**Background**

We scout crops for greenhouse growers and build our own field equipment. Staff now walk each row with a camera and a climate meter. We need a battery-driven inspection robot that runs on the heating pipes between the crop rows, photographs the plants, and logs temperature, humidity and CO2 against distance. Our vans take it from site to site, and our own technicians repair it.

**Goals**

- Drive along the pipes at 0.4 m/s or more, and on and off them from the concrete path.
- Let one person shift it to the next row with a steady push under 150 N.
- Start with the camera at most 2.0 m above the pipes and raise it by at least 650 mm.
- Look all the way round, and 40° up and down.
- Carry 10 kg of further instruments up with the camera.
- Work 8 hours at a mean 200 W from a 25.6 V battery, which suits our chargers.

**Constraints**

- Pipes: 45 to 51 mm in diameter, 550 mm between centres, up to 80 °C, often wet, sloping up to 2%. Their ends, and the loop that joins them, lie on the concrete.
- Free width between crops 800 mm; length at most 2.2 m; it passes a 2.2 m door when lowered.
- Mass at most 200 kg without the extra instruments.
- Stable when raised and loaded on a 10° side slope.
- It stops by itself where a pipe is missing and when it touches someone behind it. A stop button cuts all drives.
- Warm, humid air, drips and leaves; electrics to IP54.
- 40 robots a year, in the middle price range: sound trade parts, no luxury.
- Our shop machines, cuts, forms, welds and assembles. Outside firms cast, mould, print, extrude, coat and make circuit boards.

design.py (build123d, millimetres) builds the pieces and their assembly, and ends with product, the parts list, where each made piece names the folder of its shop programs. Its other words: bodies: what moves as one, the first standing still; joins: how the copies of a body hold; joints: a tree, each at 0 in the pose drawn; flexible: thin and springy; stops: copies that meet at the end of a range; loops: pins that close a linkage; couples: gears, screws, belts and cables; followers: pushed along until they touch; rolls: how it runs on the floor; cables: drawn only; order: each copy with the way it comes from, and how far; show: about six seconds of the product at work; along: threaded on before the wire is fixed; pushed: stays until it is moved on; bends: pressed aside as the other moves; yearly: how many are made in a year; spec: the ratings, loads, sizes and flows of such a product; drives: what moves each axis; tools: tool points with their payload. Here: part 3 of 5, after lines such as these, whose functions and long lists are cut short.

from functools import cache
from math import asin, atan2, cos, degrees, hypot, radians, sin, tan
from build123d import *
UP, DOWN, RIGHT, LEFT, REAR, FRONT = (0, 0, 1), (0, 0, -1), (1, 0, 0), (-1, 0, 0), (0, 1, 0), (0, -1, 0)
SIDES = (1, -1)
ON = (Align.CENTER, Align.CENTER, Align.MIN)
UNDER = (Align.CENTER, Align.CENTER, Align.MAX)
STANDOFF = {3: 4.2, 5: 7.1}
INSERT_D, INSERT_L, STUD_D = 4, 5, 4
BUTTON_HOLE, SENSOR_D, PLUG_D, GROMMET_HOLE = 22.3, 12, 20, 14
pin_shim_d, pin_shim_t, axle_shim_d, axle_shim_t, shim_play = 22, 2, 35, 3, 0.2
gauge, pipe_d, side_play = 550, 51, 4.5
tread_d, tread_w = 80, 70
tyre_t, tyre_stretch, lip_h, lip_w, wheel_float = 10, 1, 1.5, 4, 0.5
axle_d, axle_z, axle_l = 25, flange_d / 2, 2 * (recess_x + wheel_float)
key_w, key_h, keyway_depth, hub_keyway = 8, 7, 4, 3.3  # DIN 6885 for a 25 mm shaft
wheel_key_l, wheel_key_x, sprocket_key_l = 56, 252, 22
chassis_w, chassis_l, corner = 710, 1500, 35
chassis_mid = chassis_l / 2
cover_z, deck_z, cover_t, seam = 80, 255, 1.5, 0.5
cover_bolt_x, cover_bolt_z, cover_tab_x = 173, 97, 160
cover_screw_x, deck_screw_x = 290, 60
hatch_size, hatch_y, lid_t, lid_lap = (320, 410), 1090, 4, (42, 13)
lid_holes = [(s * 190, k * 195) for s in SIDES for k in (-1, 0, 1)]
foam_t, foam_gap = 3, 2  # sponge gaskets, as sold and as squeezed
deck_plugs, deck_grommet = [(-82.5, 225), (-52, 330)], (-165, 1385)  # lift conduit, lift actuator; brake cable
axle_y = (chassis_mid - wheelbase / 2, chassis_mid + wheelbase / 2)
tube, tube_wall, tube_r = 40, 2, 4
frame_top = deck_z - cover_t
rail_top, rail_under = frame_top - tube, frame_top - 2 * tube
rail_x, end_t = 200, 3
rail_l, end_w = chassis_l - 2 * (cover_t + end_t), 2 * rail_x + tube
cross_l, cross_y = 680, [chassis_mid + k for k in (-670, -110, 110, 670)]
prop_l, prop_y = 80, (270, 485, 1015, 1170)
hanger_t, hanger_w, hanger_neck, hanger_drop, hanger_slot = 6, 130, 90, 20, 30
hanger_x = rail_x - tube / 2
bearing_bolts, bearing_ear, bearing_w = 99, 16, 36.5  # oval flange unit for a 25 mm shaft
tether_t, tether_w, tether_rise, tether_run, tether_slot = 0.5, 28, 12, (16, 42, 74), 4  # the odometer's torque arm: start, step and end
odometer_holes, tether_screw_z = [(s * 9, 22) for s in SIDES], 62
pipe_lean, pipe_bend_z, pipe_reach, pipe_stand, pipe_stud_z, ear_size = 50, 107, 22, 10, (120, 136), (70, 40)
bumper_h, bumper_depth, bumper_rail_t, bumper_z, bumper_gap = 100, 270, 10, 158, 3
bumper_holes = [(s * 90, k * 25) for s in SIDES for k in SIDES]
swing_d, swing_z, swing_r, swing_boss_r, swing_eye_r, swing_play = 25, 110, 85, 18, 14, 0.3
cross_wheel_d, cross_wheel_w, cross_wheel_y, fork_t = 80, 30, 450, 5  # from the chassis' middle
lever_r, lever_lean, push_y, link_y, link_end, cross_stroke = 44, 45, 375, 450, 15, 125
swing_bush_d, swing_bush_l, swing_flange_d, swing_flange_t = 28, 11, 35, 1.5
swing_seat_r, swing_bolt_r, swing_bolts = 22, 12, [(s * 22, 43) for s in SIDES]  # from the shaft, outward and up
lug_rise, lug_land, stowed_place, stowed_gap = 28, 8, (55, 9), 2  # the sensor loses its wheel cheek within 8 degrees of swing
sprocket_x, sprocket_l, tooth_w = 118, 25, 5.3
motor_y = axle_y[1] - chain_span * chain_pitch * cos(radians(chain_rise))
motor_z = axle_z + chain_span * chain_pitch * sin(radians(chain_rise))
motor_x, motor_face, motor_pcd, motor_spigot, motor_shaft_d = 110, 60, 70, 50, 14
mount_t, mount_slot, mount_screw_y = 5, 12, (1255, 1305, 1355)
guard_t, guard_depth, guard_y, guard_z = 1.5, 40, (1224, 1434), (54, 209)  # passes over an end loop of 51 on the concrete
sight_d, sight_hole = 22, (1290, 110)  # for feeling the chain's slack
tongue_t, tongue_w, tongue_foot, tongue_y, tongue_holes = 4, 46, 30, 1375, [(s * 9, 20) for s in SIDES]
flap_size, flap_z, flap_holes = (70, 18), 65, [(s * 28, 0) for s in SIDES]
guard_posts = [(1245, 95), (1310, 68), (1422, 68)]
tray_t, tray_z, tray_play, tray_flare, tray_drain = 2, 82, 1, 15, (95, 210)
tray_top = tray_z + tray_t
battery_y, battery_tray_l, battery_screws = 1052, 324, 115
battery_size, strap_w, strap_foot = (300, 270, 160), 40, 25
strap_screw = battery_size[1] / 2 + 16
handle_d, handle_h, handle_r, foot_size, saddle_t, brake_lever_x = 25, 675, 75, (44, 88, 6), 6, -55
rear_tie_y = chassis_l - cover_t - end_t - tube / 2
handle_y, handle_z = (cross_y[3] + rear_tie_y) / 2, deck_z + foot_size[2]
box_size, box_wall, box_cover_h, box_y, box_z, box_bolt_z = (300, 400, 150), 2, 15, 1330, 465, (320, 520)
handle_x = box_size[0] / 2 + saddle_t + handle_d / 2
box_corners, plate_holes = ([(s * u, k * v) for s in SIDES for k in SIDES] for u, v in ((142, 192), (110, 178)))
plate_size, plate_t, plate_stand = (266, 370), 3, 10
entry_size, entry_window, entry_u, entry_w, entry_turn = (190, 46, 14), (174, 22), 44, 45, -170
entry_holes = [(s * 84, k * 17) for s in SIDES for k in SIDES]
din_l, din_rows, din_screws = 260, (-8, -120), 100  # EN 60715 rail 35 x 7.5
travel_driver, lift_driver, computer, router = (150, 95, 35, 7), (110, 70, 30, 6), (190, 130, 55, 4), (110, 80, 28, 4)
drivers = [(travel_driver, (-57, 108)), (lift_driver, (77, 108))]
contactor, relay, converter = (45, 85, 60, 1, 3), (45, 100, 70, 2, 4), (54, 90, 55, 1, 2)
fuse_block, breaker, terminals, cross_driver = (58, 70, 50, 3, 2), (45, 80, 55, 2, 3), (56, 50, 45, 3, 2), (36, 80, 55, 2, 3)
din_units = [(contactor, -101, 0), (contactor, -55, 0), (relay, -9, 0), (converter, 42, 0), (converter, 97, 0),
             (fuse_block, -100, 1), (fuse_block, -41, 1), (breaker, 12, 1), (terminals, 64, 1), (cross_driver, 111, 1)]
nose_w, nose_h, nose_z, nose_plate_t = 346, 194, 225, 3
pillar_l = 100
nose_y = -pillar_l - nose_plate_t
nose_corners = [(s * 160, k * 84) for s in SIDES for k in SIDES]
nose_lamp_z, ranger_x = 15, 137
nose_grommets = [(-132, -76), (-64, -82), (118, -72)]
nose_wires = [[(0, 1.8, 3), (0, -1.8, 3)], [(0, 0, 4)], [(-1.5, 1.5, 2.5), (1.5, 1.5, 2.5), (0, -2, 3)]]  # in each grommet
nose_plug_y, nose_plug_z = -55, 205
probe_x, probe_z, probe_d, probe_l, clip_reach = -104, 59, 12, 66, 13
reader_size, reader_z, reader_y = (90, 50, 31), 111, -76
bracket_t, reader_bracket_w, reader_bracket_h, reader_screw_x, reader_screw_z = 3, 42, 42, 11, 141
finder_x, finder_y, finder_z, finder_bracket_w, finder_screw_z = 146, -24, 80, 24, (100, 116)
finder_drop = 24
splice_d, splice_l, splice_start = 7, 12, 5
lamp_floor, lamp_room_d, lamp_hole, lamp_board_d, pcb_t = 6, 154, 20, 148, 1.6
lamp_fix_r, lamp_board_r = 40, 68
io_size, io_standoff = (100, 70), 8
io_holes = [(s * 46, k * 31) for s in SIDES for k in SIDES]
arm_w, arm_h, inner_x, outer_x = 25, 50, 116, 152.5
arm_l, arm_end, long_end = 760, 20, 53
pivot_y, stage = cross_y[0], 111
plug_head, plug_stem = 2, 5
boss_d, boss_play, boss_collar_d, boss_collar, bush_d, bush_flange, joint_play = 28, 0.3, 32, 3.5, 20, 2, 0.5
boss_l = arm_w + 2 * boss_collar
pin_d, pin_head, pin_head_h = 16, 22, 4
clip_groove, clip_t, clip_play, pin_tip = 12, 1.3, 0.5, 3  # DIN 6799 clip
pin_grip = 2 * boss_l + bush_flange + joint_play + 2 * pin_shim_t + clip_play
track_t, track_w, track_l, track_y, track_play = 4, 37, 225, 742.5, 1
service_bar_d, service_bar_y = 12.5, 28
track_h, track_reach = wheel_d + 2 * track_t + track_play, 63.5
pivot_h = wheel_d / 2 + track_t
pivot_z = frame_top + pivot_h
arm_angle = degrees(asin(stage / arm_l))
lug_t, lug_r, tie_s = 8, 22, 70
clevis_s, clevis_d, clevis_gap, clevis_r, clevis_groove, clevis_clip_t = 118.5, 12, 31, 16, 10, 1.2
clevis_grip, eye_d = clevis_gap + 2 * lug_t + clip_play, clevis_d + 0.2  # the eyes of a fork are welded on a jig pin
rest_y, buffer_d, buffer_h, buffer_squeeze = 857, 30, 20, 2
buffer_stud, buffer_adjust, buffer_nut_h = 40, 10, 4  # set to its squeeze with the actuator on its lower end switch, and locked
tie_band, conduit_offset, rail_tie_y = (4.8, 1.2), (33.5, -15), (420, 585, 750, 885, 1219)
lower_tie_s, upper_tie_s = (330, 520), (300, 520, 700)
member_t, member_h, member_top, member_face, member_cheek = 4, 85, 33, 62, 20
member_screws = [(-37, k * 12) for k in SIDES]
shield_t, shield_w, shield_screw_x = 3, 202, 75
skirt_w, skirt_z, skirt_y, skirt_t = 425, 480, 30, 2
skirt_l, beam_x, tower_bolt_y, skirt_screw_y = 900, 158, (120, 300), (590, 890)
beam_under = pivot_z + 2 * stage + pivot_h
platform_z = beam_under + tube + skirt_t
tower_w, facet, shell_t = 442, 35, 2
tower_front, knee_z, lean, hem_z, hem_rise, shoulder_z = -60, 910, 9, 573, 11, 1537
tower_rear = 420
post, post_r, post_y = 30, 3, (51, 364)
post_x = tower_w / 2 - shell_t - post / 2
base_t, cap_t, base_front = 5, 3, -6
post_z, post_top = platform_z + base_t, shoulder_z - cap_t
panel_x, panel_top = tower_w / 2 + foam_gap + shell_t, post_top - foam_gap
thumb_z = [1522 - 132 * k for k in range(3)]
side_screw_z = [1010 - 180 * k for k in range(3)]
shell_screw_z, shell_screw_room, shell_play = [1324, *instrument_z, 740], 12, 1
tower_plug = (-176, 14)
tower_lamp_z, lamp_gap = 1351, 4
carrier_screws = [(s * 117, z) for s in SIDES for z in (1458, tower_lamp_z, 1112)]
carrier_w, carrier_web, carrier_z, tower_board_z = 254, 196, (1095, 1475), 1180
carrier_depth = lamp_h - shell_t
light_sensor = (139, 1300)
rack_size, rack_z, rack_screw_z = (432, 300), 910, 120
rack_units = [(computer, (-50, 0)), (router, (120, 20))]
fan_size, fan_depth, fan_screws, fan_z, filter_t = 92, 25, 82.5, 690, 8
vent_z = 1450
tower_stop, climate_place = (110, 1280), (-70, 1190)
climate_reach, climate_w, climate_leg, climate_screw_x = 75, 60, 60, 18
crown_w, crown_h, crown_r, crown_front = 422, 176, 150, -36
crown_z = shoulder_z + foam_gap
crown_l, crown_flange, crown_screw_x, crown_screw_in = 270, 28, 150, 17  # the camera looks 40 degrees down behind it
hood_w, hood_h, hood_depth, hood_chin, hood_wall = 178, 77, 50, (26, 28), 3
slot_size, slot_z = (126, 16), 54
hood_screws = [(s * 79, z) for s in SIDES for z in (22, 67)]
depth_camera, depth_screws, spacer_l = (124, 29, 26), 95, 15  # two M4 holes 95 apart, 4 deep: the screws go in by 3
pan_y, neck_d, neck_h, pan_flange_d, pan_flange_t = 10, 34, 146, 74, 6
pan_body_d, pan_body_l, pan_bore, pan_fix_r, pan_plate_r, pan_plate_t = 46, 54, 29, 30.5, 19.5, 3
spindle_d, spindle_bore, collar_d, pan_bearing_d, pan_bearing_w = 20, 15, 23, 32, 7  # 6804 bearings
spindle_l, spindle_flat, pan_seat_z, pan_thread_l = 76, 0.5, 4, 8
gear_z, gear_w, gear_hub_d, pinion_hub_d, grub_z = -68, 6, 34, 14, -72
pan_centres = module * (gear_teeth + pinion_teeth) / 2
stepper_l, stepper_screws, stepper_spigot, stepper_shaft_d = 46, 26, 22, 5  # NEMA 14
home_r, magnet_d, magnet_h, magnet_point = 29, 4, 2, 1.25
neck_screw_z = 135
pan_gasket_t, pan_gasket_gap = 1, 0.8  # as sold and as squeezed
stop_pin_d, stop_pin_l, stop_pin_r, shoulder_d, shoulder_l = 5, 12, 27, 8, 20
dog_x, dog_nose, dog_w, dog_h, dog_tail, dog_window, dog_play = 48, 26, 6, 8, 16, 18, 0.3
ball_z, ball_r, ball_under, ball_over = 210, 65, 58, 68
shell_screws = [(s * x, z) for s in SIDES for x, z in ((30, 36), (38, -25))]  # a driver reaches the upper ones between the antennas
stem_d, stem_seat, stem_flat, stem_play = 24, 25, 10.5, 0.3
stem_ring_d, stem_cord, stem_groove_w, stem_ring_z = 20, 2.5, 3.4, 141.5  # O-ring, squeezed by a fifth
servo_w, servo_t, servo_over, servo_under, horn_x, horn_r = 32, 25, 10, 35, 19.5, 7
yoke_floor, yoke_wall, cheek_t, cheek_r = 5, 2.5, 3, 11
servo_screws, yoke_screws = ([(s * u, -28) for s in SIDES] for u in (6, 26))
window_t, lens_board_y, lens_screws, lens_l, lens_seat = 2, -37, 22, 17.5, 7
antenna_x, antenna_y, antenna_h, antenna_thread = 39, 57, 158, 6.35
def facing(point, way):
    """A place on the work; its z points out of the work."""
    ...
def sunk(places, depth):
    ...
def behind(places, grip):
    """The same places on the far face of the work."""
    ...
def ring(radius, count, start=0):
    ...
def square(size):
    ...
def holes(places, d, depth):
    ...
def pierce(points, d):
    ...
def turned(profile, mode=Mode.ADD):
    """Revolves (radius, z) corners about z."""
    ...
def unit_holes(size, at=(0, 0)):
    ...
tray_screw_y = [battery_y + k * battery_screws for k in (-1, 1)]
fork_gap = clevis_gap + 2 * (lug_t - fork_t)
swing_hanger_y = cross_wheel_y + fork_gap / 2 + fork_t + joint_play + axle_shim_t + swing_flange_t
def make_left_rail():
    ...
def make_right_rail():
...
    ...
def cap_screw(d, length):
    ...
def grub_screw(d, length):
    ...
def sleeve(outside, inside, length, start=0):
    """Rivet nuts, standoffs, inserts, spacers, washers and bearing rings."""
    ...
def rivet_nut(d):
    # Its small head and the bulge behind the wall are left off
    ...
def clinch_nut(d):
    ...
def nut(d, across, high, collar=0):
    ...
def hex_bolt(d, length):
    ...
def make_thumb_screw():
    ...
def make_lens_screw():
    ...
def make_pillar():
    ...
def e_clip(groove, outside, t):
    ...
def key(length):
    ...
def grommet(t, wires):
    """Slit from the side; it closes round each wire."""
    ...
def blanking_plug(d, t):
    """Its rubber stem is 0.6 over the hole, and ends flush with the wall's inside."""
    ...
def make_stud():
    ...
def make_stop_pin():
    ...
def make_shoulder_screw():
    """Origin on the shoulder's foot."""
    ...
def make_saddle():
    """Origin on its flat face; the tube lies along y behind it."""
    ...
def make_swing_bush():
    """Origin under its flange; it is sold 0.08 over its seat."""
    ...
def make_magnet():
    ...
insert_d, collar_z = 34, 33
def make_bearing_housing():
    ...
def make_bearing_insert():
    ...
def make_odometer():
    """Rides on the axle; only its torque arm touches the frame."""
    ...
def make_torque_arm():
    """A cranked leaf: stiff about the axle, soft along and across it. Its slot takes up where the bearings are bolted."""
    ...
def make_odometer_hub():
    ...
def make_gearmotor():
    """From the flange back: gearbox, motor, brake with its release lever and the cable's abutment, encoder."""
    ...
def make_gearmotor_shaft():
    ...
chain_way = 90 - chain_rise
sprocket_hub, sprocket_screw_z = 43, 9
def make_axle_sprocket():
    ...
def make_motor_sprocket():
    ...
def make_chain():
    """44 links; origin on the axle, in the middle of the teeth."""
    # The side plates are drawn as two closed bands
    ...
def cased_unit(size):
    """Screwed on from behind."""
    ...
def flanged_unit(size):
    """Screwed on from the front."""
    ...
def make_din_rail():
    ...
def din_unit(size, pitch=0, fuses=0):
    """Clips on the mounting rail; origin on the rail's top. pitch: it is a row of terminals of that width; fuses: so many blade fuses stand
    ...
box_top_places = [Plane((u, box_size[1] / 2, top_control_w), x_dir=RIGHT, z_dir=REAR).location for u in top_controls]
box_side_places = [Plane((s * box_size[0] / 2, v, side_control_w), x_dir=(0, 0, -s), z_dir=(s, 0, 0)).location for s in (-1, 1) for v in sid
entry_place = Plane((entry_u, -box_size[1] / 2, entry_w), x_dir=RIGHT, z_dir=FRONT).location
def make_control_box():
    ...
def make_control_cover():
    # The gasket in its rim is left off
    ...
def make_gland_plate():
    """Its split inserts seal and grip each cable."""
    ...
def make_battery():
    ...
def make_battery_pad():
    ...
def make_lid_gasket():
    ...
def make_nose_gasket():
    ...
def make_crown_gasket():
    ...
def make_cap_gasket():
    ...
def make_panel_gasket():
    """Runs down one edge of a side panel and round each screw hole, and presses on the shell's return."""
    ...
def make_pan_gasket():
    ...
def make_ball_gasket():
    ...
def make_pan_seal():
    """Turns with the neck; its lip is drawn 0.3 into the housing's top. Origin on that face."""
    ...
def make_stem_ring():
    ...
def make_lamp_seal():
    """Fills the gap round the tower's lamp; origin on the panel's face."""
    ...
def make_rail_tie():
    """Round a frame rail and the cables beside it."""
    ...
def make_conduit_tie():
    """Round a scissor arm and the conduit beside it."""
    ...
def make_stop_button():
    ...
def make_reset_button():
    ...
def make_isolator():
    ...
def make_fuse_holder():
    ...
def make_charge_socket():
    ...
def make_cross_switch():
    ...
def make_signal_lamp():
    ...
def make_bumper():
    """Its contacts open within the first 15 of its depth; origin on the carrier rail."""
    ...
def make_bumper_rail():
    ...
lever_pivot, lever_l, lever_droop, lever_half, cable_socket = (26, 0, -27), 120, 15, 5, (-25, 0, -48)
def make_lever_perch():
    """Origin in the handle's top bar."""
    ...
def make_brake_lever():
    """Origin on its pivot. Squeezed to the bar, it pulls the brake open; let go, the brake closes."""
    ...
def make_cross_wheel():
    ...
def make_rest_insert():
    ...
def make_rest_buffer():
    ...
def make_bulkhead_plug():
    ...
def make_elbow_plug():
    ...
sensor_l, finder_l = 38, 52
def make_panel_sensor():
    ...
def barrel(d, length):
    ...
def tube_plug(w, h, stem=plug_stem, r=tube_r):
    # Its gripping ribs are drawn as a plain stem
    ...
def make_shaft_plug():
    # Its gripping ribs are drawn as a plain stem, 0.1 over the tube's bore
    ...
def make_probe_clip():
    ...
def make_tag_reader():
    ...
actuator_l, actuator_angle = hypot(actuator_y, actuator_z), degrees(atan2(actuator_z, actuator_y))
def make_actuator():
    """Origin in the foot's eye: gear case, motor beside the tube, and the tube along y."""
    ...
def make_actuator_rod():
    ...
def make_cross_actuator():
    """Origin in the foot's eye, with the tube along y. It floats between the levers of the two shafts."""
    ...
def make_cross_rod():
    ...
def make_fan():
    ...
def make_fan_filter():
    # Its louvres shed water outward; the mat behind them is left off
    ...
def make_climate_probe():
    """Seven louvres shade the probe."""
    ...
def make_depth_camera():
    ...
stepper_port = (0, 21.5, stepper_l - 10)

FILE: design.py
def make_pan_motor():
    """Origin on the flange; the shaft points down."""
    with BuildPart() as part:
        Box(35, 35, stepper_l, align=ON)
        chamfer(part.edges().filter_by(Axis.Z), 3)
        Cylinder(stepper_spigot / 2, 2, align=UNDER)
        with Locations(stepper_port):
            Box(14, 4, 7, align=(Align.CENTER, Align.MAX, Align.CENTER))
        holes([facing((x, y, 0), DOWN) for x, y in square(stepper_screws)], 3, 4.5)
        holes([facing((0, 0, -2), DOWN)], stepper_shaft_d + 0.1, 22)
    return part.part


def make_pan_motor_shaft():
    with BuildPart() as part:
        turned([(0, 20), (stepper_shaft_d / 2, 20), (stepper_shaft_d / 2, -24), (0, -24)])
        with Locations((stepper_shaft_d / 2 - spindle_flat, 0, -8)):
            Box(2, stepper_shaft_d, 16, align=(Align.MIN, Align.CENTER, Align.MAX), mode=Mode.SUBTRACT)
    return part.part


servo_port = (0, servo_t / 2 + 2, -14)


def make_tilt_servo():
    with BuildPart() as part:
        with Locations((0, 0, servo_over)):
            Box(servo_w, servo_t, servo_over + servo_under, align=UNDER)
        fillet(part.edges().filter_by(Axis.X), 3)
        with Locations(servo_port):
            Box(12, 2, 5, align=(Align.CENTER, Align.MAX, Align.CENTER))
        Cylinder(3.05, servo_w, rotation=(0, 90, 0), mode=Mode.SUBTRACT)
        holes([facing((s * servo_w / 2, y, z), (s, 0, 0)) for s in SIDES for y, z in servo_screws], 2.5, 7)
    return part.part


horn_t = 3.4


def make_servo_horns():
    with BuildPart() as part:
        Cylinder(3, 2 * horn_x, rotation=(0, 90, 0))
        with Locations(*[facing((s * horn_x, 0, 0), (s, 0, 0)) for s in SIDES]):
            Cylinder(10, horn_t, align=UNDER)
        holes([facing((s * horn_x, y, z), (s, 0, 0)) for s in SIDES for y, z in ring(horn_r, 4, 45)], 3, horn_t)
    return part.part


def make_camera_module():
    """Origin on the board's lens side."""
    with BuildPart() as part:
        with BuildSketch():
            RectangleRounded(lens_screws + 6, lens_screws + 6, 2)
            pierce(square(lens_screws), 2.4)
        extrude(amount=-pcb_t)
        Box(15, 15, 8, align=ON)
        Cylinder(7, lens_l, align=ON)
        with Locations((0, 9, -pcb_t)):
            Box(10, 5, 4, align=UNDER)
    return part.part


def make_antenna():
    with BuildPart() as part:
        turned([(0, 18), (4, 18), (5, 16), (5, 0), *shank(antenna_thread, 11)])
        with Locations(facing((0, 0, 12), REAR)):
            Cone(4, 2.8, antenna_h, align=ON)
    return part.part


# ---------------------------------------------------------------- where the pieces stand

def frame(origin, x_dir, z_dir):
    return Plane(origin, x_dir=x_dir, z_dir=z_dir).location


def upright(x, y, z):
    """Faces the front, with its own y up."""
    return frame((x, y, z), RIGHT, FRONT)


def sided(s, x, y, z):
    """On the right as built, on the left turned round."""
    return Pos(s * x, y, z) * Rot(0, 0, 90 - 90 * s)


def on(at, points, z=0):
    return [at * Pos(x, y, z) for x, y in points]


# Chassis
corners = [(s, y) for y in axle_y for s in SIDES]
bearings = [frame((s * hanger_x, y, axle_z), (0, -s, 0), (s, 0, 0)) for s, y in corners]
bearing_bolt_places = [at * Pos(s * bearing_bolts / 2, 0, bearing_ear) for at in bearings for s in SIDES]
bearing_grubs = [at * facing((0, axle_d / 2 + 5, collar_z), REAR) for at in bearings]
wheels = [frame((s * hub_x, y, axle_z), UP, (s, 0, 0)) for s, y in corners]
wheel_washers = [at * Pos(0, 0, hub_l + wheel_float) for at in wheels]
key_z = axle_z + axle_d / 2 - keyway_depth
odometer_at = frame((hanger_x - hanger_t - tether_rise, axle_y[0], axle_z), FRONT, LEFT)
odometer_screws, tether_screw = behind(on(odometer_at, odometer_holes), tether_t), on(odometer_at, [(0, tether_screw_z)], tether_t - tether_rise)
odometer_grub = [odometer_at * facing((0, axle_d / 2 + 4, 43), REAR)]
motor_at = frame((motor_x, motor_y, motor_z), REAR, RIGHT)
motor_screws = on(motor_at, ring(motor_pcd / 2, 4, 45), mount_t)
axle_sprocket_at, motor_sprocket_at = (frame((sprocket_x, y, z), UP, RIGHT) for y, z in ((axle_y[1], axle_z), (motor_y, motor_z)))
sprocket_grubs = [at * facing((key_top + 8, 0, sprocket_screw_z), RIGHT) for at, key_top in
                  ((axle_sprocket_at, key_z + key_h - axle_z), (motor_sprocket_at, motor_shaft_d / 2 + 2))]
mount_screws = [Pos(rail_x, y, rail_top + mount_t) for y in mount_screw_y]
deck_props = [Pos(s * (hanger_x + prop_l / 2), y, frame_top - tube / 2) for y in prop_y for s in SIDES]
frame_plugs = ([facing((s * cross_l / 2, y, frame_top - tube / 2), (s, 0, 0)) for y in cross_y for s in SIDES]
               + [at * facing((s * prop_l / 2, 0, 0), (s, 0, 0)) for at in deck_props for s in SIDES]
               + [facing((s * end_w / 2, rear_tie_y, frame_top - tube / 2), (s, 0, 0)) for s in SIDES])
rail_ties = [Pos(-rail_x, y, rail_top - tube / 2) for y in rail_tie_y]
guard_standoffs = [facing((guard_x, y, z), LEFT) for y, z in guard_posts]
guard_screws = [facing((motor_x, y, z), LEFT) for y, z in guard_posts]
tongue_at, flap_at = frame((tongue_x, tongue_y, rail_top), FRONT, DOWN), frame((motor_x, axle_y[1], flap_z), FRONT, LEFT)
tongue_screws, flap_screws = behind(on(tongue_at, tongue_holes), mount_t), on(flap_at, flap_holes, guard_t)
tray_screws = [facing((s * rail_x, y, rail_under - tray_t), DOWN) for y in tray_screw_y for s in SIDES]
strap_screws = [Pos(0, battery_y + s * strap_screw, tray_top + tray_t) for s in SIDES]
rear_y = chassis_l - cover_t
bumper_at = frame((0, rear_y + bumper_gap, bumper_z), LEFT, REAR)
bumper_spacers = on(bumper_at, bumper_holes, -bumper_gap)
bumper_screws = behind(bumper_spacers, end_t)
pipe_brackets = [Pos(s * gauge / 2, y, pipe_bend_z) * Rot(0, 0, turn) for s in (-1, 1) for y, turn in ((cover_t + end_t, 0), (rear_y - end_t, 180))]  # the left pipe's first
pipe_studs = [at * facing((0, -end_t, z - pipe_bend_z), REAR) for at in pipe_brackets for z in pipe_stud_z]
pipe_stud_nuts = sunk(pipe_studs, -end_t - bracket_t)
pipe_holes = [at * pipe_foot * Pos(0, pipe_reach, 0) for at in pipe_brackets]
pipe_sensors, pipe_sensor_nuts = sunk(pipe_holes, pipe_stand), sunk(pipe_holes, -bracket_t) + behind(pipe_holes, 0)
cover_screws = [Pos(s * x, y, deck_z) for x in (deck_screw_x, cover_screw_x) for y in cross_y for s in SIDES]
cover_bolts = [facing((s * cover_bolt_x, y, cover_bolt_z), way) for y, way in ((0, FRONT), (chassis_l, REAR)) for s in SIDES]
lid_at = Pos(0, hatch_y, deck_z + foam_gap)
lid_screws = on(lid_at, lid_holes, lid_t)


# Cross wheels: the right shaft's pieces first, and on each shaft the front ones first
def swung(k, y, angles):
    return upright(SIDES[k] * rail_x, y, swing_z) * Rot(0, 0, angles[k])


def fork_pin(eye_at, y, way):
    return frame((eye_at.X, y - way * (clevis_gap / 2 + lug_t), eye_at.Z), DOWN, (0, way, 0))


cross_corners = [(k, chassis_mid + way * cross_wheel_y, way) for k in (0, 1) for way in (-1, 1)]
cross_wheels = [upright(wheel_eyes[k].X, y, swing_z) for k, y, _ in cross_corners]

wheel_cheeks = [swung(k, y + s * (fork_gap + fork_t) / 2, wheel_angles) for k, y, _ in cross_corners for s in (-1, 1)]
swing_levers = [swung(k, y + s * (clevis_gap + lug_t) / 2, angles) for k in (0, 1) for y, angles in ((push_y, push_angles), (link_y, link_angles)) for s in (-1, 1)]
swing_hangers = [frame((SIDES[k] * rail_x, chassis_mid + way * swing_hanger_y, swing_z), (-way, 0, 0), (0, way, 0)) for k, _, way in cross_corners]
swing_bushes = behind(swing_hangers, 0)
shaft_plugs = [facing((SIDES[k] * rail_x, chassis_mid + way * swing_l / 2, swing_z), (0, way, 0)) for k, _, way in cross_corners]
hanger_lugs = [sided(SIDES[k], rail_x, chassis_mid + way * (swing_hanger_y + lug_t + fork_t / 2), swing_z) * Rot(90, 0, 0) for k, _, way in cross_corners]
hanger_screws = behind([place for at in swing_hangers for place in on(at, swing_bolts)], 0)
hanger_nuts = behind(hanger_screws, lug_t + fork_t)
stowed_hole = on(hanger_lugs[3], [stowed_place])
stowed_sensor = sunk(stowed_hole, fork_t / 2 + lug_t + swing_flange_t + axle_shim_t + joint_play - stowed_gap)
stowed_nuts = sunk(stowed_hole, -fork_t / 2) + behind(stowed_hole, fork_t / 2)
swing_pins = ([fork_pin(wheel_eyes[k], y, way) for k, y, way in cross_corners]
              + [fork_pin(at, push_y, 1) for at in push_eyes] + [fork_pin(at, link_y, -1) for at in link_eyes])
push_at = Pos(push_eyes[0].X, push_y, push_eyes[0].Z) * Rot(0, 0, 90)
link_way = link_eyes[0] - link_eyes[1]
link_at = Pos(link_eyes[1] + link_way / 2 + Vector(0, link_y, 0)) * Rot(0, -degrees(atan2(link_way.Z, link_way.X)), 0)
link_plugs = [link_at * facing((s * (link_l / 2 + link_end), 0, 0), (s, 0, 0)) for s in SIDES]

# Handle and control box
handle_at = Pos(0, handle_y, handle_z)
handle_bolts = [Pos(x, y, handle_z) for x, y in handle_bolt_points]
outer_saddles = sunk([handle_at * frame(point, REAR, way) for point, way in handle_holes], -saddle_t)
inner_saddles = behind(outer_saddles[:4], handle_d + 2 * saddle_t)
box_nuts = sunk(inner_saddles, -box_wall)
perch_at = handle_at * Pos(brake_lever_x, 0, handle_h)
box_at = frame((0, box_y, box_z), LEFT, REAR)
plate_top = plate_stand + plate_t
driver_places = [Pos(u, v, plate_top) * Rot(0, 0, 180) for _, (u, v) in drivers]
din_places = [Pos(u, din_rows[row], plate_top + 7.5) for _, u, row in din_units]
driver_screws, din_screw_places = on(box_at, driver_holes, plate_top + plate_t), on(box_at, din_holes, plate_top + 1)
tray_plate_screws, box_cover_screws = on(box_at, plate_holes, plate_top), on(box_at, box_corners, box_size[2])
controls = [box_at * at for at in box_top_places + box_side_places]  # stop, reset, cross wheels, signal; main fuse, isolator, charge fuse, socket
gland_at = box_at * entry_place
gland_screws = on(gland_at, entry_holes, entry_size[2])
gland_nuts = behind(gland_screws, entry_size[2] + box_wall)

# Nose
nose_at, nose_face = upright(0, cover_t, nose_z), upright(0, nose_y, nose_z)
pillars, nose_screws = on(nose_at, nose_corners, cover_t), on(nose_face, nose_corners)
rangers, nose_grommet_places = on(nose_face, [(s * ranger_x, 0) for s in SIDES]), on(nose_face, nose_grommets)
elbow_at = frame((-nose_w / 2, nose_plug_y, nose_plug_z), FRONT, LEFT)
probe_at = nose_face * Pos(probe_x, probe_z, 0)
reader_at = Pos(0, reader_y, reader_z)
bracket_screws = ([facing((s * reader_screw_x, nose_y - bracket_t, reader_screw_z), FRONT) for s in SIDES] + [probe_at * Pos(-clip_reach, 0, 2)]
                  + [facing((finder_x, cover_t - bracket_t, z), FRONT) for z in finder_screw_z])
blanking_screw = [facing((-finder_x, cover_t, finder_screw_z[0]), FRONT)]
splice_wire = [Vector(85, nose_y - 12, 144), Vector(30, nose_y - 10, 156)]
splice_at = facing(splice_wire[0], splice_wire[1] - splice_wire[0]) * Pos(0, 0, splice_start)
finder_at = Pos(finder_x, finder_y, finder_z - finder_drop)
finder_nuts = [Pos(finder_x, finder_y, finder_z + bracket_t), facing((finder_x, finder_y, finder_z), DOWN)]

# Lamps and sensor boards: the nose's first, then the tower's
carrier_y = tower_front + shell_t + carrier_depth
lamps = [nose_face * Pos(0, nose_lamp_z, 0), upright(0, carrier_y, tower_lamp_z)]
lamp_board_screws = [place for at in lamps for place in on(at, ring(lamp_board_r, 3, 30), lamp_floor + pcb_t)]
nose_lamp_screws, tower_lamp_screws = (behind(on(at, ring(lamp_fix_r, 3, 90)), t) for at, t in zip(lamps, (nose_plate_t, shell_t)))
board_feet = [nose_at, frame((0, carrier_y, tower_board_z), LEFT, REAR)]
board_standoffs = [place for at in board_feet for place in on(at, io_holes)]
board_screws = sunk(board_standoffs, -io_standoff - pcb_t)

# Scissor: each frame's origin is its front pivot
lower_inner, lower_outer, upper_inner, upper_outer = (Pos(0, pivot_y, pivot_z + level * stage) * Rot(way * arm_angle, 0, 0)
                                                      for level, way in ((0, 1), (1, -1), (1, 1), (2, -1)))


def pivot(arms, along, x, way):
    """Both ends of one pivot, where the pins enter their bosses; way is -1 where they point inward."""
    return [arms * frame((s * (x - way * boss_l / 2), along, 0), DOWN, (s * way, 0, 0)) for s in SIDES]


pivots = {"lower pivot": pivot(lower_inner, 0, outer_x, -1), "lower cross": pivot(lower_outer, arm_l / 2, outer_x, -1),
          "front knee": pivot(lower_outer, 0, outer_x, -1), "rear knee": pivot(upper_outer, arm_l, outer_x, -1),
          "upper cross": pivot(upper_outer, arm_l / 2, outer_x, -1), "upper pivot": pivot(upper_outer, 0, inner_x, 1),
          "lower rollers": pivot(lower_outer, arm_l, outer_x, 1), "upper rollers": pivot(upper_inner, arm_l, inner_x, 1)}
pin_seats = [at for pair in pivots.values() for at in pair]
pins = pin_seats[:12] + sunk(pin_seats[12:], pin_shim_t)
arm_plugs = [arms * frame((s * x, y, 0), RIGHT, way)
             for arms, x, front in ((lower_inner, inner_x, arm_end), (upper_inner, inner_x, arm_end), (upper_outer, outer_x, arm_end), (lower_outer, outer_x, long_end))
             for s in SIDES for y, way in ((-front, FRONT), (arm_l + arm_end, REAR))]
bushes, rollers = (sunk(places, -boss_l - pin_shim_t - joint_play) for places in (pin_seats[:12], pin_seats[12:]))
boss_places = {"Pin boss": behind(pin_seats, -boss_l), "Bush boss": sunk(bushes, -bush_flange)}
pin_shims = sunk(pin_seats, -boss_l) + sunk(bushes, -bush_l) + pins[12:]  # beside each pin boss; then under the clip, or under a roller pin's head
pin_clips = sunk(pins, -pin_grip)
pivot_lugs = ([Pos(s * (outer_x - (arm_w - lug_t) / 2), pivot_y, pivot_z) for s in SIDES]
              + [Pos(s * (inner_x + (arm_w - lug_t) / 2), pivot_y, pivot_z + 2 * stage) * Rot(180, 0, 0) for s in SIDES])
conduit_ties = [lower_inner * Pos(-inner_x, y, 0) for y in lower_tie_s] + [upper_outer * sided(-1, outer_x, y, 0) for y in upper_tie_s]
clevis_points = [lower_inner * Pos(0, clevis_s, 0), upper_inner * Pos(0, arm_l - clevis_s, 0)]
actuator_lugs = [at * Pos(s * (clevis_gap + lug_t) / 2, 0, 0) * Rot(turn, 0, 0) for at, turn in zip(clevis_points, (-90, 90)) for s in SIDES]
clevis_pins = [at * frame((-clevis_gap / 2 - lug_t, 0, 0), DOWN, RIGHT) for at in clevis_points] + swing_pins
actuator_at = Pos(clevis_points[0].position) * Rot(actuator_angle, 0, 0)
shield_places = [arms * Pos(0, tie_s - tube / 2, 0) for arms in (lower_inner, upper_inner)]
shield_screws = [at * facing((s * shield_screw_x, -shield_t, 0), FRONT) for at in shield_places for s in SIDES]
member_screw_places = [lower_outer * facing((s * member_half, y, z), (s, 0, 0)) for s in SIDES for y, z in member_screws]
tracks = [sided(s, x + track_reach, track_y, z) for x, z in ((outer_x, frame_top), (inner_x, beam_under - track_h)) for s in SIDES]
track_plugs = [at * facing((0, s * service_bar_y, pivot_h), RIGHT) for at in tracks for s in SIDES]
skirt_screws = [Pos(s * beam_x, y, platform_z) for y in skirt_screw_y for s in SIDES]

# Tower
tower_bolts = [Pos(s * beam_x, y, post_z) for y in tower_bolt_y for s in SIDES]
thumb_screws, side_screws = ([facing((s * panel_x, y, z), (s, 0, 0)) for z in heights for y in post_y for s in SIDES] for heights in (thumb_z, side_screw_z))
shell_screw_places = [facing((s * tower_w / 2, y, z), (s, 0, 0)) for z in shell_screw_z for y in post_y for s in SIDES]
rack_at = upright(0, post_y[1] - post / 2, rack_z)
rack_screws = on(rack_at, [(s * post_x, k * rack_screw_z) for k in SIDES for s in SIDES], shell_t)
rack_places = on(rack_at, [at for _, at in rack_units], shell_t)
rack_unit_screws = behind(on(rack_at, [hole for size, at in rack_units for hole in unit_holes(size, at)]), 0)
carrier_screw_places = [facing((x, tower_front, z), FRONT) for x, z in carrier_screws]
light_sensor_at = upright(light_sensor[0], tower_front, light_sensor[1])
plugs = [Pos(*deck_plugs[0], deck_z), facing((*tower_plug, platform_z), DOWN), Pos(*deck_plugs[1], deck_z)]
plug_nuts = behind([plugs[0]], cover_t) + behind([plugs[1]], base_t) + behind([elbow_at, plugs[2]], cover_t)
filters, fan_at = [frame((0, tower_rear, z), LEFT, REAR) for z in (fan_z, vent_z)], upright(0, tower_rear - shell_t, fan_z)
fan_screw_places, vent_screws = (on(at, square(fan_screws), filter_t) for at in filters)
fan_nuts = on(fan_at, square(fan_screws), fan_depth) + behind(vent_screws, filter_t + shell_t)
tower_stop_at = frame((tower_stop[0], tower_rear, tower_stop[1]), LEFT, REAR)
panel_nuts = behind(controls, box_wall) + behind([tower_stop_at], shell_t)
sensor_nuts = behind(rangers, nose_plate_t) + behind([light_sensor_at], shell_t) + finder_nuts + pipe_sensor_nuts + stowed_nuts
climate_at = Pos(climate_place[0], tower_rear, climate_place[1])
climate_screws = [climate_at * facing((s * climate_screw_x, bracket_t, climate_leg / 2), REAR) for s in SIDES]
unit_top_screws = (on(reader_at, [(s * reader_screw_x, 0) for s in SIDES], bracket_t)
                   + on(climate_at, [(s * climate_screw_x, climate_reach) for s in SIDES], bracket_t))

# Crown and camera
crown_at = Pos(0, crown_front, crown_z)
crown_screws = [facing((s * crown_screw_x, y, post_top), DOWN) for y in crown_screw_y for s in SIDES]
crown_face = upright(0, crown_front, crown_z)
depth_spacers = on(crown_face, [(s * depth_screws / 2, slot_z) for s in SIDES])
tower_grommet = climate_at * facing((0, 0, climate_leg + 20), REAR)
pan_at = Pos(0, pan_y, crown_z + crown_h + pan_gasket_gap)
pan_screws = on(pan_at, ring(pan_fix_r, 4, 45), pan_flange_t)
pan_bearings = [pan_at * Pos(0, 0, z) for z in (pan_seat_z - pan_bearing_w, -pan_body_l)]
pan_plate_at, pinion_at = pan_at * Pos(0, 0, -pan_body_l - pan_plate_t), pan_at * Pos(0, pan_centres, 0)
pan_plate_screws = behind(on(pan_plate_at, ring(pan_plate_r, 4, 45)), 0)
stepper_at = pinion_at * Pos(0, 0, -pan_body_l)
stepper_screw_places = behind(on(stepper_at, square(stepper_screws)), pan_plate_t)
gear_grub = [pan_at * facing((spindle_d / 2 - spindle_flat + 6, 0, grub_z), RIGHT)]
pinion_grub = [pinion_at * facing((stepper_shaft_d / 2 - spindle_flat + 4, 0, grub_z), RIGHT)]
home_at, home_l = pan_at * Pos(home_r, 0, gear_z + gear_w + 1.5), 26
dog_at = pan_plate_at * Pos(dog_x, 0, 0)
neck_screw = [pan_at * facing((0, -stem_flat - 8, neck_screw_z), FRONT)]
ball_at = pan_at * Pos(0, 0, ball_z)
servo_screw_places = [ball_at * facing((s * (servo_w / 2 + yoke_wall), y, z), (s, 0, 0)) for s in SIDES for y, z in servo_screws]
horn_screws = [ball_at * facing((s * (horn_x + cheek_t), y, z), (s, 0, 0)) for s in SIDES for y, z in ring(horn_r, 4, 45)]
ball_inserts = [ball_at * facing((x, land_y, z), REAR) for x, z in shell_screws]
yoke_inserts = [ball_at * facing((x, servo_t / 2, z), FRONT) for x, z in yoke_screws]
lens_at = ball_at * upright(0, lens_board_y, 0)
lens_screw_places = behind(on(lens_at, square(lens_screws)), pcb_t)
antennas = [ball_at * frame((s * antenna_x, antenna_y, 0), LEFT, REAR) for s in SIDES]
hood_inserts = behind(on(crown_face, hood_screws), 0)

# Captive nuts, each with the piece that takes it
cross_tubes = ["Cross tube-1", "Cross tube-2", "Cross tube-3", "Rear cross tube-1"]
rivet_nuts_m5 = ([(at, cross_tubes[k // 2 % 4]) for k, at in enumerate(sunk(cover_screws, cover_t))]
                 + list(zip(sunk(thumb_screws + side_screws, 2 * shell_t + foam_gap) + sunk(shell_screw_places, shell_t),
                            ["Front post-1", "Front post-2", "Right rear post-1", "Left rear post-1"] * len(side_hole_z)))
                 + list(zip(sunk(rack_screws, shell_t), ["Right rear post-1", "Left rear post-1"] * 2))
                 + list(zip(sunk(skirt_screws, skirt_t), ["Platform beam-1", "Platform beam-2"] * 2)))
rivet_nuts_m6 = (list(zip(sunk(tray_screws, tray_t), ["Right rail-1", "Left rail-1"] * 2))
                 + [(at, f"Front tie-{k // 2 + 1}") for k, at in enumerate(sunk(shield_screws, shield_t))]
                 + [(at, f"Long arm-{k // 2 + 1}") for k, at in enumerate(sunk(member_screw_places, member_t))])
rivet_nuts_m8 = ([(at, "Right rail-1") for at in sunk(mount_screws, mount_t)]
                 + list(zip(sunk(handle_bolts, foot_size[2] + cover_t), ["Rear cross tube-1"] * 2 + ["Rear tie-1"] * 2))
                 + list(zip(sunk(tower_bolts, base_t + skirt_t), ["Platform beam-1", "Platform beam-2"] * 2)))
clinch_nuts_m4 = ([(at, "Crown strip-1") for at in behind(pan_screws, pan_flange_t + pan_gasket_gap + shell_t)]
                  + list(zip(behind(bracket_screws[:2], bracket_t + nose_plate_t) + behind([probe_at * Pos(-clip_reach, 0, 0)], nose_plate_t), ["Nose plate-1"] * 3))
                  + [(at, "Front plate-1") for at in behind(bracket_screws[3:], bracket_t + end_t) + behind(blanking_screw, end_t)])
clinch_nuts_m5 = ([(at, "Battery tray-1") for at in behind(strap_screws, 2 * tray_t)] + [(at, "Deck-1") for at in behind(lid_screws, lid_t + foam_gap + cover_t)]
                  + [(at, "Lamp carrier-1") for at in behind(carrier_screw_places, 2 * shell_t)]
                  + [(at, "Rear panel-1") for at in behind(climate_screws, bracket_t + shell_t)]
                  + list(zip(behind(crown_screws, cap_t + foam_gap + shell_t), ["Crown face-1"] * 2 + ["Crown back-1"] * 2))
                  + [(at, "Front plate-1") for at in behind(pillars, cover_t + end_t)])
clinch_nuts_m6 = list(zip(behind(cover_bolts, cover_t + end_t), ["Front plate-1"] * 2 + ["Rear plate-1"] * 2))
captive = {"Rivet nut M5": rivet_nuts_m5, "Rivet nut M6": rivet_nuts_m6, "Rivet nut M8": rivet_nuts_m8,
           "Clinch nut M4": clinch_nuts_m4, "Clinch nut M5": clinch_nuts_m5, "Clinch nut M6": clinch_nuts_m6,
           "Board standoff": list(zip(behind(board_standoffs, 0), ["Nose box-1"] * 4 + ["Lamp carrier-1"] * 4)),
           "Guard standoff": [(at, "Chain guard-1") for at in behind(guard_standoffs, 0)],
           "Sensor stud": list(zip(behind(pipe_studs, 0), (["Front plate-1"] * 2 + ["Rear plate-1"] * 2) * 2)),
           "Insert": [(at, "Hood-1") for at in hood_inserts] + [(at, "Ball front-1") for at in ball_inserts] + [(at, "Ball rear-1") for at in yoke_inserts]}


def many(piece, places):
    return [at * piece for at in places]


def seats(name):
    return [at for at, _ in captive[name]]


if __name__ == "__main__":
    assembly = Compound(children=[
        Pos(rail_x, chassis_mid, rail_top - tube / 2) * make_right_rail(),  # Right rail-1
        Pos(-rail_x, chassis_mid, rail_top - tube / 2) * make_left_rail(),  # Left rail-1
        *many(make_cross_tube(), [Pos(0, y, frame_top - tube / 2) for y in cross_y[:3]]),  # Cross tube
        Pos(0, cross_y[3], frame_top - tube / 2) * make_rear_cross_tube(),  # Rear cross tube-1
        Pos(0, rear_tie_y, frame_top - tube / 2) * make_rear_tie(),  # Rear tie-1
        *many(make_deck_prop(), deck_props),  # Deck prop
        *many(tube_plug(tube, tube), frame_plugs),  # Frame plug
        *many(make_bearing_plate(), [sided(s, hanger_x, y, axle_z) for s, y in corners]),  # Bearing plate
        Pos(0, cover_t, cover_z) * make_front_plate(),  # Front plate-1
        Pos(0, rear_y, cover_z) * make_rear_plate(),  # Rear plate-1
        *many(make_side_cover(), [sided(s, chassis_w / 2, chassis_mid, cover_z) for s in SIDES]),  # Side cover
        Pos(0, chassis_mid, frame_top) * make_deck(),  # Deck-1
        lid_at * make_battery_lid(),  # Battery lid-1
        Pos(0, hatch_y, deck_z) * make_lid_gasket(),  # Lid gasket-1
        *many(button_screw(5, 12), cover_screws),  # Cover screw
        *many(button_screw(6, 10), cover_bolts),  # Cover bolt
        *many(button_screw(5, 12), lid_screws),  # Lid screw

        Pos(0, axle_y[0], axle_z) * make_idle_axle(),  # Idle axle-1
        Pos(0, axle_y[1], axle_z) * make_drive_axle(),  # Drive axle-1
        *many(make_bearing_housing(), bearings),  # Bearing housing
        *many(make_bearing_insert(), bearings),  # Bearing insert
        *many(grub_screw(5, 5), bearing_grubs),  # Bearing set screw
        *many(hex_bolt(10, 35), bearing_bolt_places),  # Bearing bolt
        *many(nut(10, 16, 8.4, 3), behind(bearing_bolt_places, bearing_ear + hanger_t)),  # Bearing nut
        *many(sleeve(axle_shim_d, axle_d + shim_play, axle_shim_t), sunk(wheels, axle_shim_t)),  # Wheel shim
        *many(make_wheel(), wheels),  # Wheel
        *many(sleeve(tread_d, 2 * tyre_r - tyre_stretch, tread_w), sunk(wheels, -tread_from)),  # Tyre
        *many(key(wheel_key_l), [Pos(s * wheel_key_x, y, key_z) for s, y in corners]),  # Wheel key
        *many(sleeve(34, 11, 3), wheel_washers),  # Wheel washer
        *many(cap_screw(10, 20), sunk(wheel_washers, -3)),  # Wheel screw
        odometer_at * make_odometer(),  # Odometer-1
        odometer_at * make_odometer_hub(),  # Odometer hub-1
        *many(grub_screw(4, 4), odometer_grub),  # Odometer set screw
        odometer_at * make_torque_arm(),  # Torque arm-1
        *many(button_screw(3, 6), odometer_screws),  # Odometer screw
        *many(cap_screw(4, 6), tether_screw),  # Torque arm screw
        Pos(motor_x, motor_y, motor_z) * make_motor_bracket(),  # Motor bracket-1
        motor_at * make_gearmotor(),  # Gearmotor-1
        motor_at * Rot(0, 0, 90) * make_gearmotor_shaft(),  # Gearmotor shaft-1
        *many(button_screw(5, 16), motor_screws),  # Motor screw
        *many(sleeve(16, 8.4, 1.6), mount_screws),  # Bracket washer
        *many(hex_bolt(8, 20), sunk(mount_screws, -1.6)),  # Bracket bolt
        axle_sprocket_at * make_axle_sprocket(),  # Axle sprocket-1
        motor_sprocket_at * make_motor_sprocket(),  # Motor sprocket-1
        Pos(drive_keyways[2][0], axle_y[1], key_z) * key(sprocket_key_l),  # Sprocket key-1
        *many(grub_screw(5, 8), sprocket_grubs),  # Sprocket set screw
        axle_sprocket_at * Pos(0, 0, sprocket_l - tooth_w / 2) * Rot(0, 0, chain_way) * make_chain(),  # Chain-1
        frame((guard_x, *guard_mid), FRONT, LEFT) * make_chain_guard(),  # Chain guard-1
        facing((guard_x, *sight_hole), RIGHT) * blanking_plug(sight_d, guard_t),  # Guard plug-1
        *many(sleeve(STANDOFF[5], 5, guard_depth), guard_standoffs),  # Guard standoff
        *many(button_screw(5, 12), guard_screws),  # Guard screw
        tongue_at * make_guard_tongue(),  # Guard tongue-1
        *many(button_screw(4, 10), tongue_screws),  # Tongue screw
        flap_at * make_guard_flap(),  # Guard flap-1
        *many(button_screw(4, 6), flap_screws),  # Flap screw

        *many(make_swing_shaft(), [Pos(s * rail_x, chassis_mid, swing_z) for s in SIDES]),  # Swing shaft
        *many(make_shaft_plug(), shaft_plugs),  # Shaft plug
        *many(make_wheel_cheek(), wheel_cheeks),  # Wheel cheek
        *many(make_swing_lever(), swing_levers),  # Swing lever
        *many(make_cross_wheel(), cross_wheels),  # Cross wheel
        *many(make_swing_bush(), swing_bushes),  # Swing bush
        *many(make_swing_hanger(), swing_hangers),  # Swing hanger
        *many(sleeve(axle_shim_d, swing_d + shim_play, axle_shim_t), sunk(swing_bushes, -swing_flange_t - joint_play)),  # Swing shim
        *many(make_hanger_lug(), hanger_lugs),  # Hanger lug
        *many(hex_bolt(8, 25), hanger_screws),  # Hanger screw
        *many(nut(8, 13, 6.8, 2.4), hanger_nuts),  # Hanger nut
        *many(barrel(SENSOR_D, finder_l), stowed_sensor),  # Stowed sensor
        link_at * make_swing_link(),  # Swing link-1
        *many(tube_plug(post, post, r=post_r), link_plugs),  # Link plug
        push_at * make_cross_actuator(),  # Cross actuator-1
        push_at * Pos(0, push_l, 0) * make_cross_rod(),  # Cross rod-1

        handle_at * make_handle(),  # Handle-1
        *many(make_handle_foot(), [Pos(s * handle_x, handle_y, deck_z) for s in SIDES]),  # Handle foot
        *many(cap_screw(8, 20), handle_bolts),  # Handle bolt
        *many(make_saddle(), outer_saddles + inner_saddles),  # Saddle washer
        *many(button_screw(6, 50), outer_saddles),  # Saddle bolt
        *many(nut(6, 10, 5.2, 1.8), box_nuts),  # Box nut
        perch_at * make_lever_perch(),  # Lever perch-1
        perch_at * Pos(lever_pivot) * make_brake_lever(),  # Brake lever-1
        box_at * make_control_box(),  # Control box-1
        box_at * Pos(0, 0, box_size[2]) * Rot(180, 0, 0) * make_control_cover(),  # Control cover-1
        *many(button_screw(5, 25), box_cover_screws),  # Control cover screw
        gland_at * make_gland_plate(),  # Gland plate-1
        *many(button_screw(4, 20), gland_screws),  # Gland screw
        *many(nut(4, 7, 3.2), gland_nuts),  # Gland nut
        box_at * Pos(0, 0, plate_stand) * make_power_tray(),  # Power tray-1
        *many(button_screw(5, 8), tray_plate_screws),  # Power tray screw
        box_at * driver_places[0] * flanged_unit(travel_driver),  # Travel driver-1
        box_at * driver_places[1] * flanged_unit(lift_driver),  # Lift driver-1
        *many(button_screw(4, 8), driver_screws),  # Driver screw
        *many(make_din_rail(), on(box_at, [(0, v) for v in din_rows], plate_top)),  # Mounting rail
        *many(button_screw(4, 6), din_screw_places),  # Rail screw

        *many(din_unit(contactor), [box_at * at for at in din_places[:2]]),  # Contactor
        box_at * din_places[2] * din_unit(relay),  # Safety relay-1
        *many(din_unit(converter), [box_at * at for at in din_places[3:5]]),  # Converter
        *many(din_unit(fuse_block, fuses=4), [box_at * at for at in din_places[5:7]]),  # Fuse block
        box_at * din_places[7] * din_unit(breaker),  # Circuit breaker-1
        box_at * din_places[8] * din_unit(terminals, 6.2),  # Terminal block-1
        box_at * din_places[9] * din_unit(cross_driver),  # Cross driver-1
        *many(make_stop_button(), [controls[0], tower_stop_at]),  # Stop button
        controls[1] * make_reset_button(),  # Reset button-1
        controls[2] * make_cross_switch(),  # Cross switch-1
        controls[3] * make_signal_lamp(),  # Signal lamp-1
        *many(make_fuse_holder(), [controls[4], controls[6]]),  # Fuse holder
        controls[5] * make_isolator(),  # Isolator-1
        controls[7] * make_charge_socket(),  # Charge socket-1
        *many(nut(22, 27, 5), panel_nuts),  # Panel nut

        Pos(0, battery_y, tray_z) * make_battery_tray(),  # Battery tray-1
        *many(button_screw(6, 16), tray_screws),  # Tray screw
        Pos(0, battery_y, tray_top) * make_battery(),  # Battery-1
        Pos(0, battery_y, tray_top + battery_size[2] + foam_gap) * make_battery_pad(),  # Battery pad-1
        *many(make_rail_tie(), rail_ties),  # Rail tie
        Pos(0, battery_y, tray_top) * make_battery_strap(),  # Battery strap-1
        *many(button_screw(5, 8), strap_screws),  # Strap screw
        bumper_at * make_bumper_rail(),  # Bumper rail-1
        bumper_at * Pos(0, 0, bumper_rail_t) * make_bumper(),  # Bumper strip-1
        *many(sleeve(12, 6.4, bumper_gap), bumper_spacers),  # Bumper spacer
        *many(button_screw(6, 12), bumper_screws),  # Bumper screw
        *many(make_stud(), pipe_studs),  # Sensor stud
        *many(nut(4, 7, 3.2), pipe_stud_nuts),  # Stud nut
        *many(make_pipe_bracket(), pipe_brackets),  # Pipe bracket
        *many(barrel(SENSOR_D, finder_l), pipe_sensors),  # Pipe sensor
        *many(make_bulkhead_plug(), plugs),  # Bulkhead plug
        elbow_at * make_elbow_plug(),  # Elbow plug-1
        *many(nut(PLUG_D, 24, 5), plug_nuts),  # Plug nut
        Pos(*deck_grommet, deck_z) * grommet(cover_t, [(0, 0, 5)]),  # Deck grommet-1

        nose_at * make_nose_box(),  # Nose box-1
        nose_at * Pos(0, 0, cover_t + pillar_l) * make_nose_plate(),  # Nose plate-1
        *many(make_pillar(), pillars),  # Pillar
        *many(button_screw(5, 12), nose_screws),  # Nose screw
        nose_at * Pos(0, 0, cover_t + pillar_l) * make_nose_gasket(),  # Nose gasket-1
        nose_grommet_places[0] * grommet(nose_plate_t, nose_wires[0]),  # Twin grommet-1
        nose_grommet_places[1] * grommet(nose_plate_t, nose_wires[1]),  # Nose grommet-1
        nose_grommet_places[2] * grommet(nose_plate_t, nose_wires[2]),  # Triple grommet-1
        *many(make_panel_sensor(), rangers),  # Range sensor
        *many(nut(SENSOR_D, 18, 6), sensor_nuts),  # Sensor nut
        probe_at * facing((0, -probe_l / 2, probe_d / 2 + 1), REAR) * barrel(probe_d, probe_l),  # Temperature probe-1
        probe_at * make_probe_clip(),  # Probe clip-1
        Pos(0, nose_y - bracket_t, reader_z) * make_reader_bracket(),  # Reader bracket-1
        reader_at * make_tag_reader(),  # Tag reader-1
        Pos(finder_x, cover_t, finder_z) * Rot(0, 0, 180) * make_sensor_bracket(),  # Sensor bracket-1
        finder_at * barrel(SENSOR_D, finder_l),  # Row end sensor-1
        *many(button_screw(4, 10), bracket_screws),  # Bracket screw
        *many(button_screw(4, 8), blanking_screw),  # Blanking screw
        splice_at * sleeve(splice_d, 2.5, splice_l),  # Wire splice-1
        *many(button_screw(4, 8), unit_top_screws),  # Sensor screw
        *many(make_lamp_housing(), lamps),  # Lamp housing
        *many(make_lamp_board(), sunk(lamps, -lamp_floor)),  # Lamp board
        *many(make_lamp_face(), sunk(lamps, -lamp_seat)),  # Lamp face
        *many(button_screw(3, 6), lamp_board_screws),  # Lamp board screw
        *many(button_screw(4, 8), nose_lamp_screws),  # Nose lamp screw
        *many(button_screw(4, 6), tower_lamp_screws),  # Tower lamp screw
        *many(make_sensor_board(), sunk(board_feet, -io_standoff)),  # Sensor board
        *many(sleeve(STANDOFF[3], 3, io_standoff), board_standoffs),  # Board standoff
        *many(button_screw(3, 6), board_screws),  # Board screw

        *many(make_arm(), [arms * Pos(s * x, 0, 0) for arms, x in ((lower_inner, inner_x), (upper_inner, inner_x), (upper_outer, outer_x)) for s in SIDES]),  # Arm
        *many(make_long_arm(), [lower_outer * Pos(outer_x, 0, 0), lower_outer * Pos(-outer_x, 0, 0) * Rot(0, 180, 0)]),  # Long arm
        *many(tube_plug(arm_w, arm_h), arm_plugs),  # Arm plug
        *many(make_conduit_tie(), conduit_ties),  # Conduit tie
        *many(make_front_tie(), [arms * Pos(0, tie_s, 0) for arms in (lower_inner, upper_inner)]),  # Front tie
        *many(make_inner_tie(), [arms * Pos(0, arm_l - tie_s, 0) for arms in (lower_inner, upper_inner)]),  # Inner tie
        *many(make_outer_tie(), [lower_outer * Pos(0, arm_l - tie_s, 0), upper_outer * Pos(0, tie_s, 0)]),  # Outer tie
        lower_outer * make_cross_member(),  # Cross member-1
        shield_places[0] * make_lower_shield(),  # Lower shield-1
        shield_places[1] * make_upper_shield(),  # Upper shield-1
        *many(button_screw(6, 16), shield_screws + member_screw_places),  # Scissor screw
        *many(make_pivot_lug(), pivot_lugs),  # Pivot lug
        *many(make_track(), tracks),  # Track
        *many(blanking_plug(service_bar_d, track_t), track_plugs),  # Track plug
        Pos(0, rest_y, frame_top) * make_rest_post(),  # Rest post-1
        Pos(0, rest_y, rest_top) * make_rest_insert(),  # Rest insert-1
        Pos(0, rest_y, buffer_z) * make_rest_buffer(),  # Rest buffer-1
        Pos(0, rest_y, rest_top + plug_head) * nut(8, 13, buffer_nut_h),  # Buffer nut-1
        *many(make_pin_boss(), boss_places["Pin boss"]),  # Pin boss
        *many(make_bush_boss(), boss_places["Bush boss"]),  # Bush boss
        *many(make_bush(), bushes),  # Bush
        *many(make_roller(), rollers),  # Roller
        *many(make_pivot_pin(), pins),  # Pivot pin
        *many(sleeve(pin_shim_d, pin_d + shim_play, pin_shim_t), pin_shims),  # Pin shim
        *many(e_clip(clip_groove, 23, clip_t), pin_clips),  # Pin clip
        *many(make_actuator_lug(), actuator_lugs),  # Actuator lug
        *many(make_clevis_pin(), clevis_pins),  # Clevis pin
        *many(e_clip(clevis_groove, 20, clevis_clip_t), sunk(clevis_pins, -clevis_grip)),  # Clevis clip
        actuator_at * make_actuator(),  # Lift actuator-1
        actuator_at * Pos(0, actuator_l, 0) * make_actuator_rod(),  # Actuator rod-1

        Pos(0, skirt_mid, platform_z) * Rot(0, 180, 0) * make_skirt(),  # Skirt-1
        *many(make_platform_beam(), [Pos(s * beam_x, skirt_mid, beam_under + tube / 2) for s in SIDES]),  # Platform beam
        *many(make_platform_tie(), [Pos(0, y, beam_under + tube / 2) for y in (pivot_y, rest_y)]),  # Platform tie
        *many(button_screw(5, 12), skirt_screws),  # Skirt screw
        Pos(0, 0, platform_z) * make_tower_base(),  # Tower base-1
        *many(cap_screw(8, 25), tower_bolts),  # Tower bolt
        *many(make_front_post(), [sided(s, post_x, post_y[0], post_z) for s in SIDES]),  # Front post
        sided(1, post_x, post_y[1], post_z) * make_right_rear_post(),  # Right rear post-1
        sided(-1, post_x, post_y[1], post_z) * make_left_rear_post(),  # Left rear post-1
        Pos(0, 0, post_top) * make_tower_cap(),  # Tower cap-1
        Pos(0, tower_front, knee_z) * make_front_panel(),  # Front panel-1
        Pos(0, tower_front, knee_z) * make_lower_panel(),  # Lower panel-1
        Pos(0, tower_rear, platform_z) * Rot(0, 0, 180) * make_rear_panel(),  # Rear panel-1
        *many(make_side_panel(), [sided(s, panel_x - shell_t, sum(post_y) / 2, platform_z) for s in SIDES]),  # Side panel
        *many(make_panel_gasket(), [sided(s, panel_x - shell_t, y, platform_z) for s in SIDES for y in post_y]),  # Panel gasket
        Pos(0, 0, post_top) * make_cap_gasket(),  # Cap gasket-1
        *many(make_thumb_screw(), thumb_screws),  # Thumb screw
        *many(button_screw(5, 16), side_screws),  # Side screw
        *many(button_screw(5, 12), shell_screw_places),  # Shell screw
        upright(0, tower_front, tower_lamp_z) * make_lamp_seal(),  # Lamp seal-1
        Pos(0, tower_front + shell_t, tower_lamp_z) * make_lamp_carrier(),  # Lamp carrier-1
        *many(button_screw(5, 8), carrier_screw_places),  # Carrier screw
        light_sensor_at * make_panel_sensor(),  # Light sensor-1
        rack_at * make_electronics_plate(),  # Electronics plate-1
        *many(button_screw(5, 12), rack_screws),  # Plate screw
        rack_places[0] * cased_unit(computer),  # Computer-1
        rack_places[1] * cased_unit(router),  # Radio-1
        *many(button_screw(4, 10), rack_unit_screws),  # Unit screw
        fan_at * make_fan(),  # Fan-1
        *many(make_fan_filter(), filters),  # Fan filter
        *many(button_screw(4, 16), vent_screws),  # Vent screw
        *many(button_screw(4, 40), fan_screw_places),  # Fan screw
        *many(nut(4, 7, 3.2), fan_nuts),  # Fan nut
        climate_at * make_climate_bracket(),  # Climate bracket-1
        climate_at * Pos(0, climate_reach, 0) * make_climate_probe(),  # Climate probe-1
        *many(button_screw(5, 8), climate_screws),  # Climate screw
        tower_grommet * grommet(shell_t, [(0, 0, 4)]),  # Tower grommet-1

        Pos(0, 0, shoulder_z) * make_crown_gasket(),  # Crown gasket-1
        crown_at * make_crown_strip(),  # Crown strip-1
        crown_at * make_crown_face(),  # Crown face-1
        crown_at * Pos(0, crown_l, 0) * Rot(0, 0, 180) * make_crown_back(),  # Crown back-1
        *many(button_screw(5, 12), crown_screws),  # Crown screw
        crown_at * make_hood(),  # Hood-1
        crown_face * Pos(0, slot_z, hood_depth - hood_wall - window_t) * make_hood_window(),  # Hood window-1
        *many(cap_screw(3, 8), sunk(hood_inserts, -shell_t)),  # Hood screw
        crown_face * Pos(0, slot_z, spacer_l) * make_depth_camera(),  # Depth camera-1
        *many(sleeve(9, 4.3, spacer_l), depth_spacers),  # Camera spacer
        *many(cap_screw(4, 20), behind(depth_spacers, shell_t)),  # Camera screw

        pan_at * Pos(0, 0, -pan_gasket_gap) * make_pan_gasket(),  # Pan gasket-1
        pan_at * make_pan_housing(),  # Pan housing-1
        *many(button_screw(4, 12), pan_screws),  # Pan screw
        *many(sleeve(pan_bearing_d, 24.3, pan_bearing_w), pan_bearings),  # Pan outer ring
        *many(sleeve(23.8, spindle_d, pan_bearing_w), pan_bearings),  # Pan inner ring
        pan_bearings[1] * Pos(0, 0, pan_bearing_w) * make_bearing_spacer(),  # Bearing spacer-1
        pan_bearings[1] * Pos(0, 0, pan_bearing_w) * make_inner_spacer(),  # Inner spacer-1
        pan_at * make_neck(),  # Neck-1
        pan_at * Pos(0, 0, pan_flange_t) * make_pan_seal(),  # Pan seal-1
        pan_plate_at * make_pan_motor_plate(),  # Pan motor plate-1
        *many(button_screw(3, 8), pan_plate_screws),  # Pan plate screw
        stepper_at * make_pan_motor(),  # Pan motor-1
        stepper_at * make_pan_motor_shaft(),  # Pan motor shaft-1
        *many(button_screw(3, 6), stepper_screw_places),  # Pan motor screw
        pan_at * make_pan_gear(),  # Pan gear-1
        pinion_at * make_pan_pinion(),  # Pan pinion-1
        *many(grub_screw(4, 6), gear_grub),  # Gear set screw
        *many(grub_screw(3, 4), pinion_grub),  # Pinion set screw
        pan_at * Pos(home_r, 0, gear_z + gear_w - magnet_h) * make_magnet(),  # Home magnet-1
        home_at * barrel(5, home_l),  # Home sensor-1
        pan_at * Pos(home_r, 0, -pan_body_l) * nut(5, 8, 2.7),  # Home nut-1
        pan_at * Pos(-stop_pin_r, 0, gear_z + gear_w - stop_pin_l) * make_stop_pin(),  # Stop pin-1
        dog_at * make_pan_dog(),  # Pan dog-1
        dog_at * Rot(180, 0, 0) * make_shoulder_screw(),  # Dog screw-1
        dog_at * Pos(0, 0, pan_plate_t) * nut(6, 10, 5.2, 1.8),  # Dog nut-1
        ball_at * make_yoke(),  # Yoke-1
        *many(cap_screw(3, 8), sunk(yoke_inserts, -cheek_t)),  # Yoke screw
        *many(button_screw(4, 8), neck_screw),  # Neck screw
        pan_at * Pos(0, 0, stem_ring_z) * make_stem_ring(),  # Stem ring-1
        ball_at * make_tilt_servo(),  # Tilt servo-1
        ball_at * make_servo_horns(),  # Servo horns-1
        *many(cap_screw(2.5, 8), servo_screw_places),  # Servo screw
        *many(cap_screw(3, 6), horn_screws),  # Horn screw
        ball_at * make_ball_front(),  # Ball front-1
        ball_at * make_ball_rear(),  # Ball rear-1
        ball_at * make_ball_window(),  # Ball window-1
        ball_at * upright(0, gasket_y, 0) * make_ball_gasket(),  # Ball gasket-1
        *many(cap_screw(3, 12), sunk(ball_inserts, -foam_gap - 5)),  # Ball screw
        ball_at * make_camera_cradle(),  # Camera cradle-1
        lens_at * make_camera_module(),  # Camera module-1
        *many(make_lens_screw(), lens_screw_places),  # Lens screw
        *many(make_antenna(), antennas),  # Antenna
        *many(nut(antenna_thread, 8, 2), behind(antennas, 4)),  # Antenna nut

        *many(rivet_nut(5), seats("Rivet nut M5")),  # Rivet nut M5
        *many(rivet_nut(6), seats("Rivet nut M6")),  # Rivet nut M6
        *many(rivet_nut(8), seats("Rivet nut M8")),  # Rivet nut M8
        *many(clinch_nut(4), seats("Clinch nut M4")),  # Clinch nut M4
        *many(clinch_nut(5), seats("Clinch nut M5")),  # Clinch nut M5
        *many(clinch_nut(6), seats("Clinch nut M6")),  # Clinch nut M6
        *many(sleeve(INSERT_D, 3, INSERT_L, -INSERT_L), seats("Insert")),  # Insert
    ])
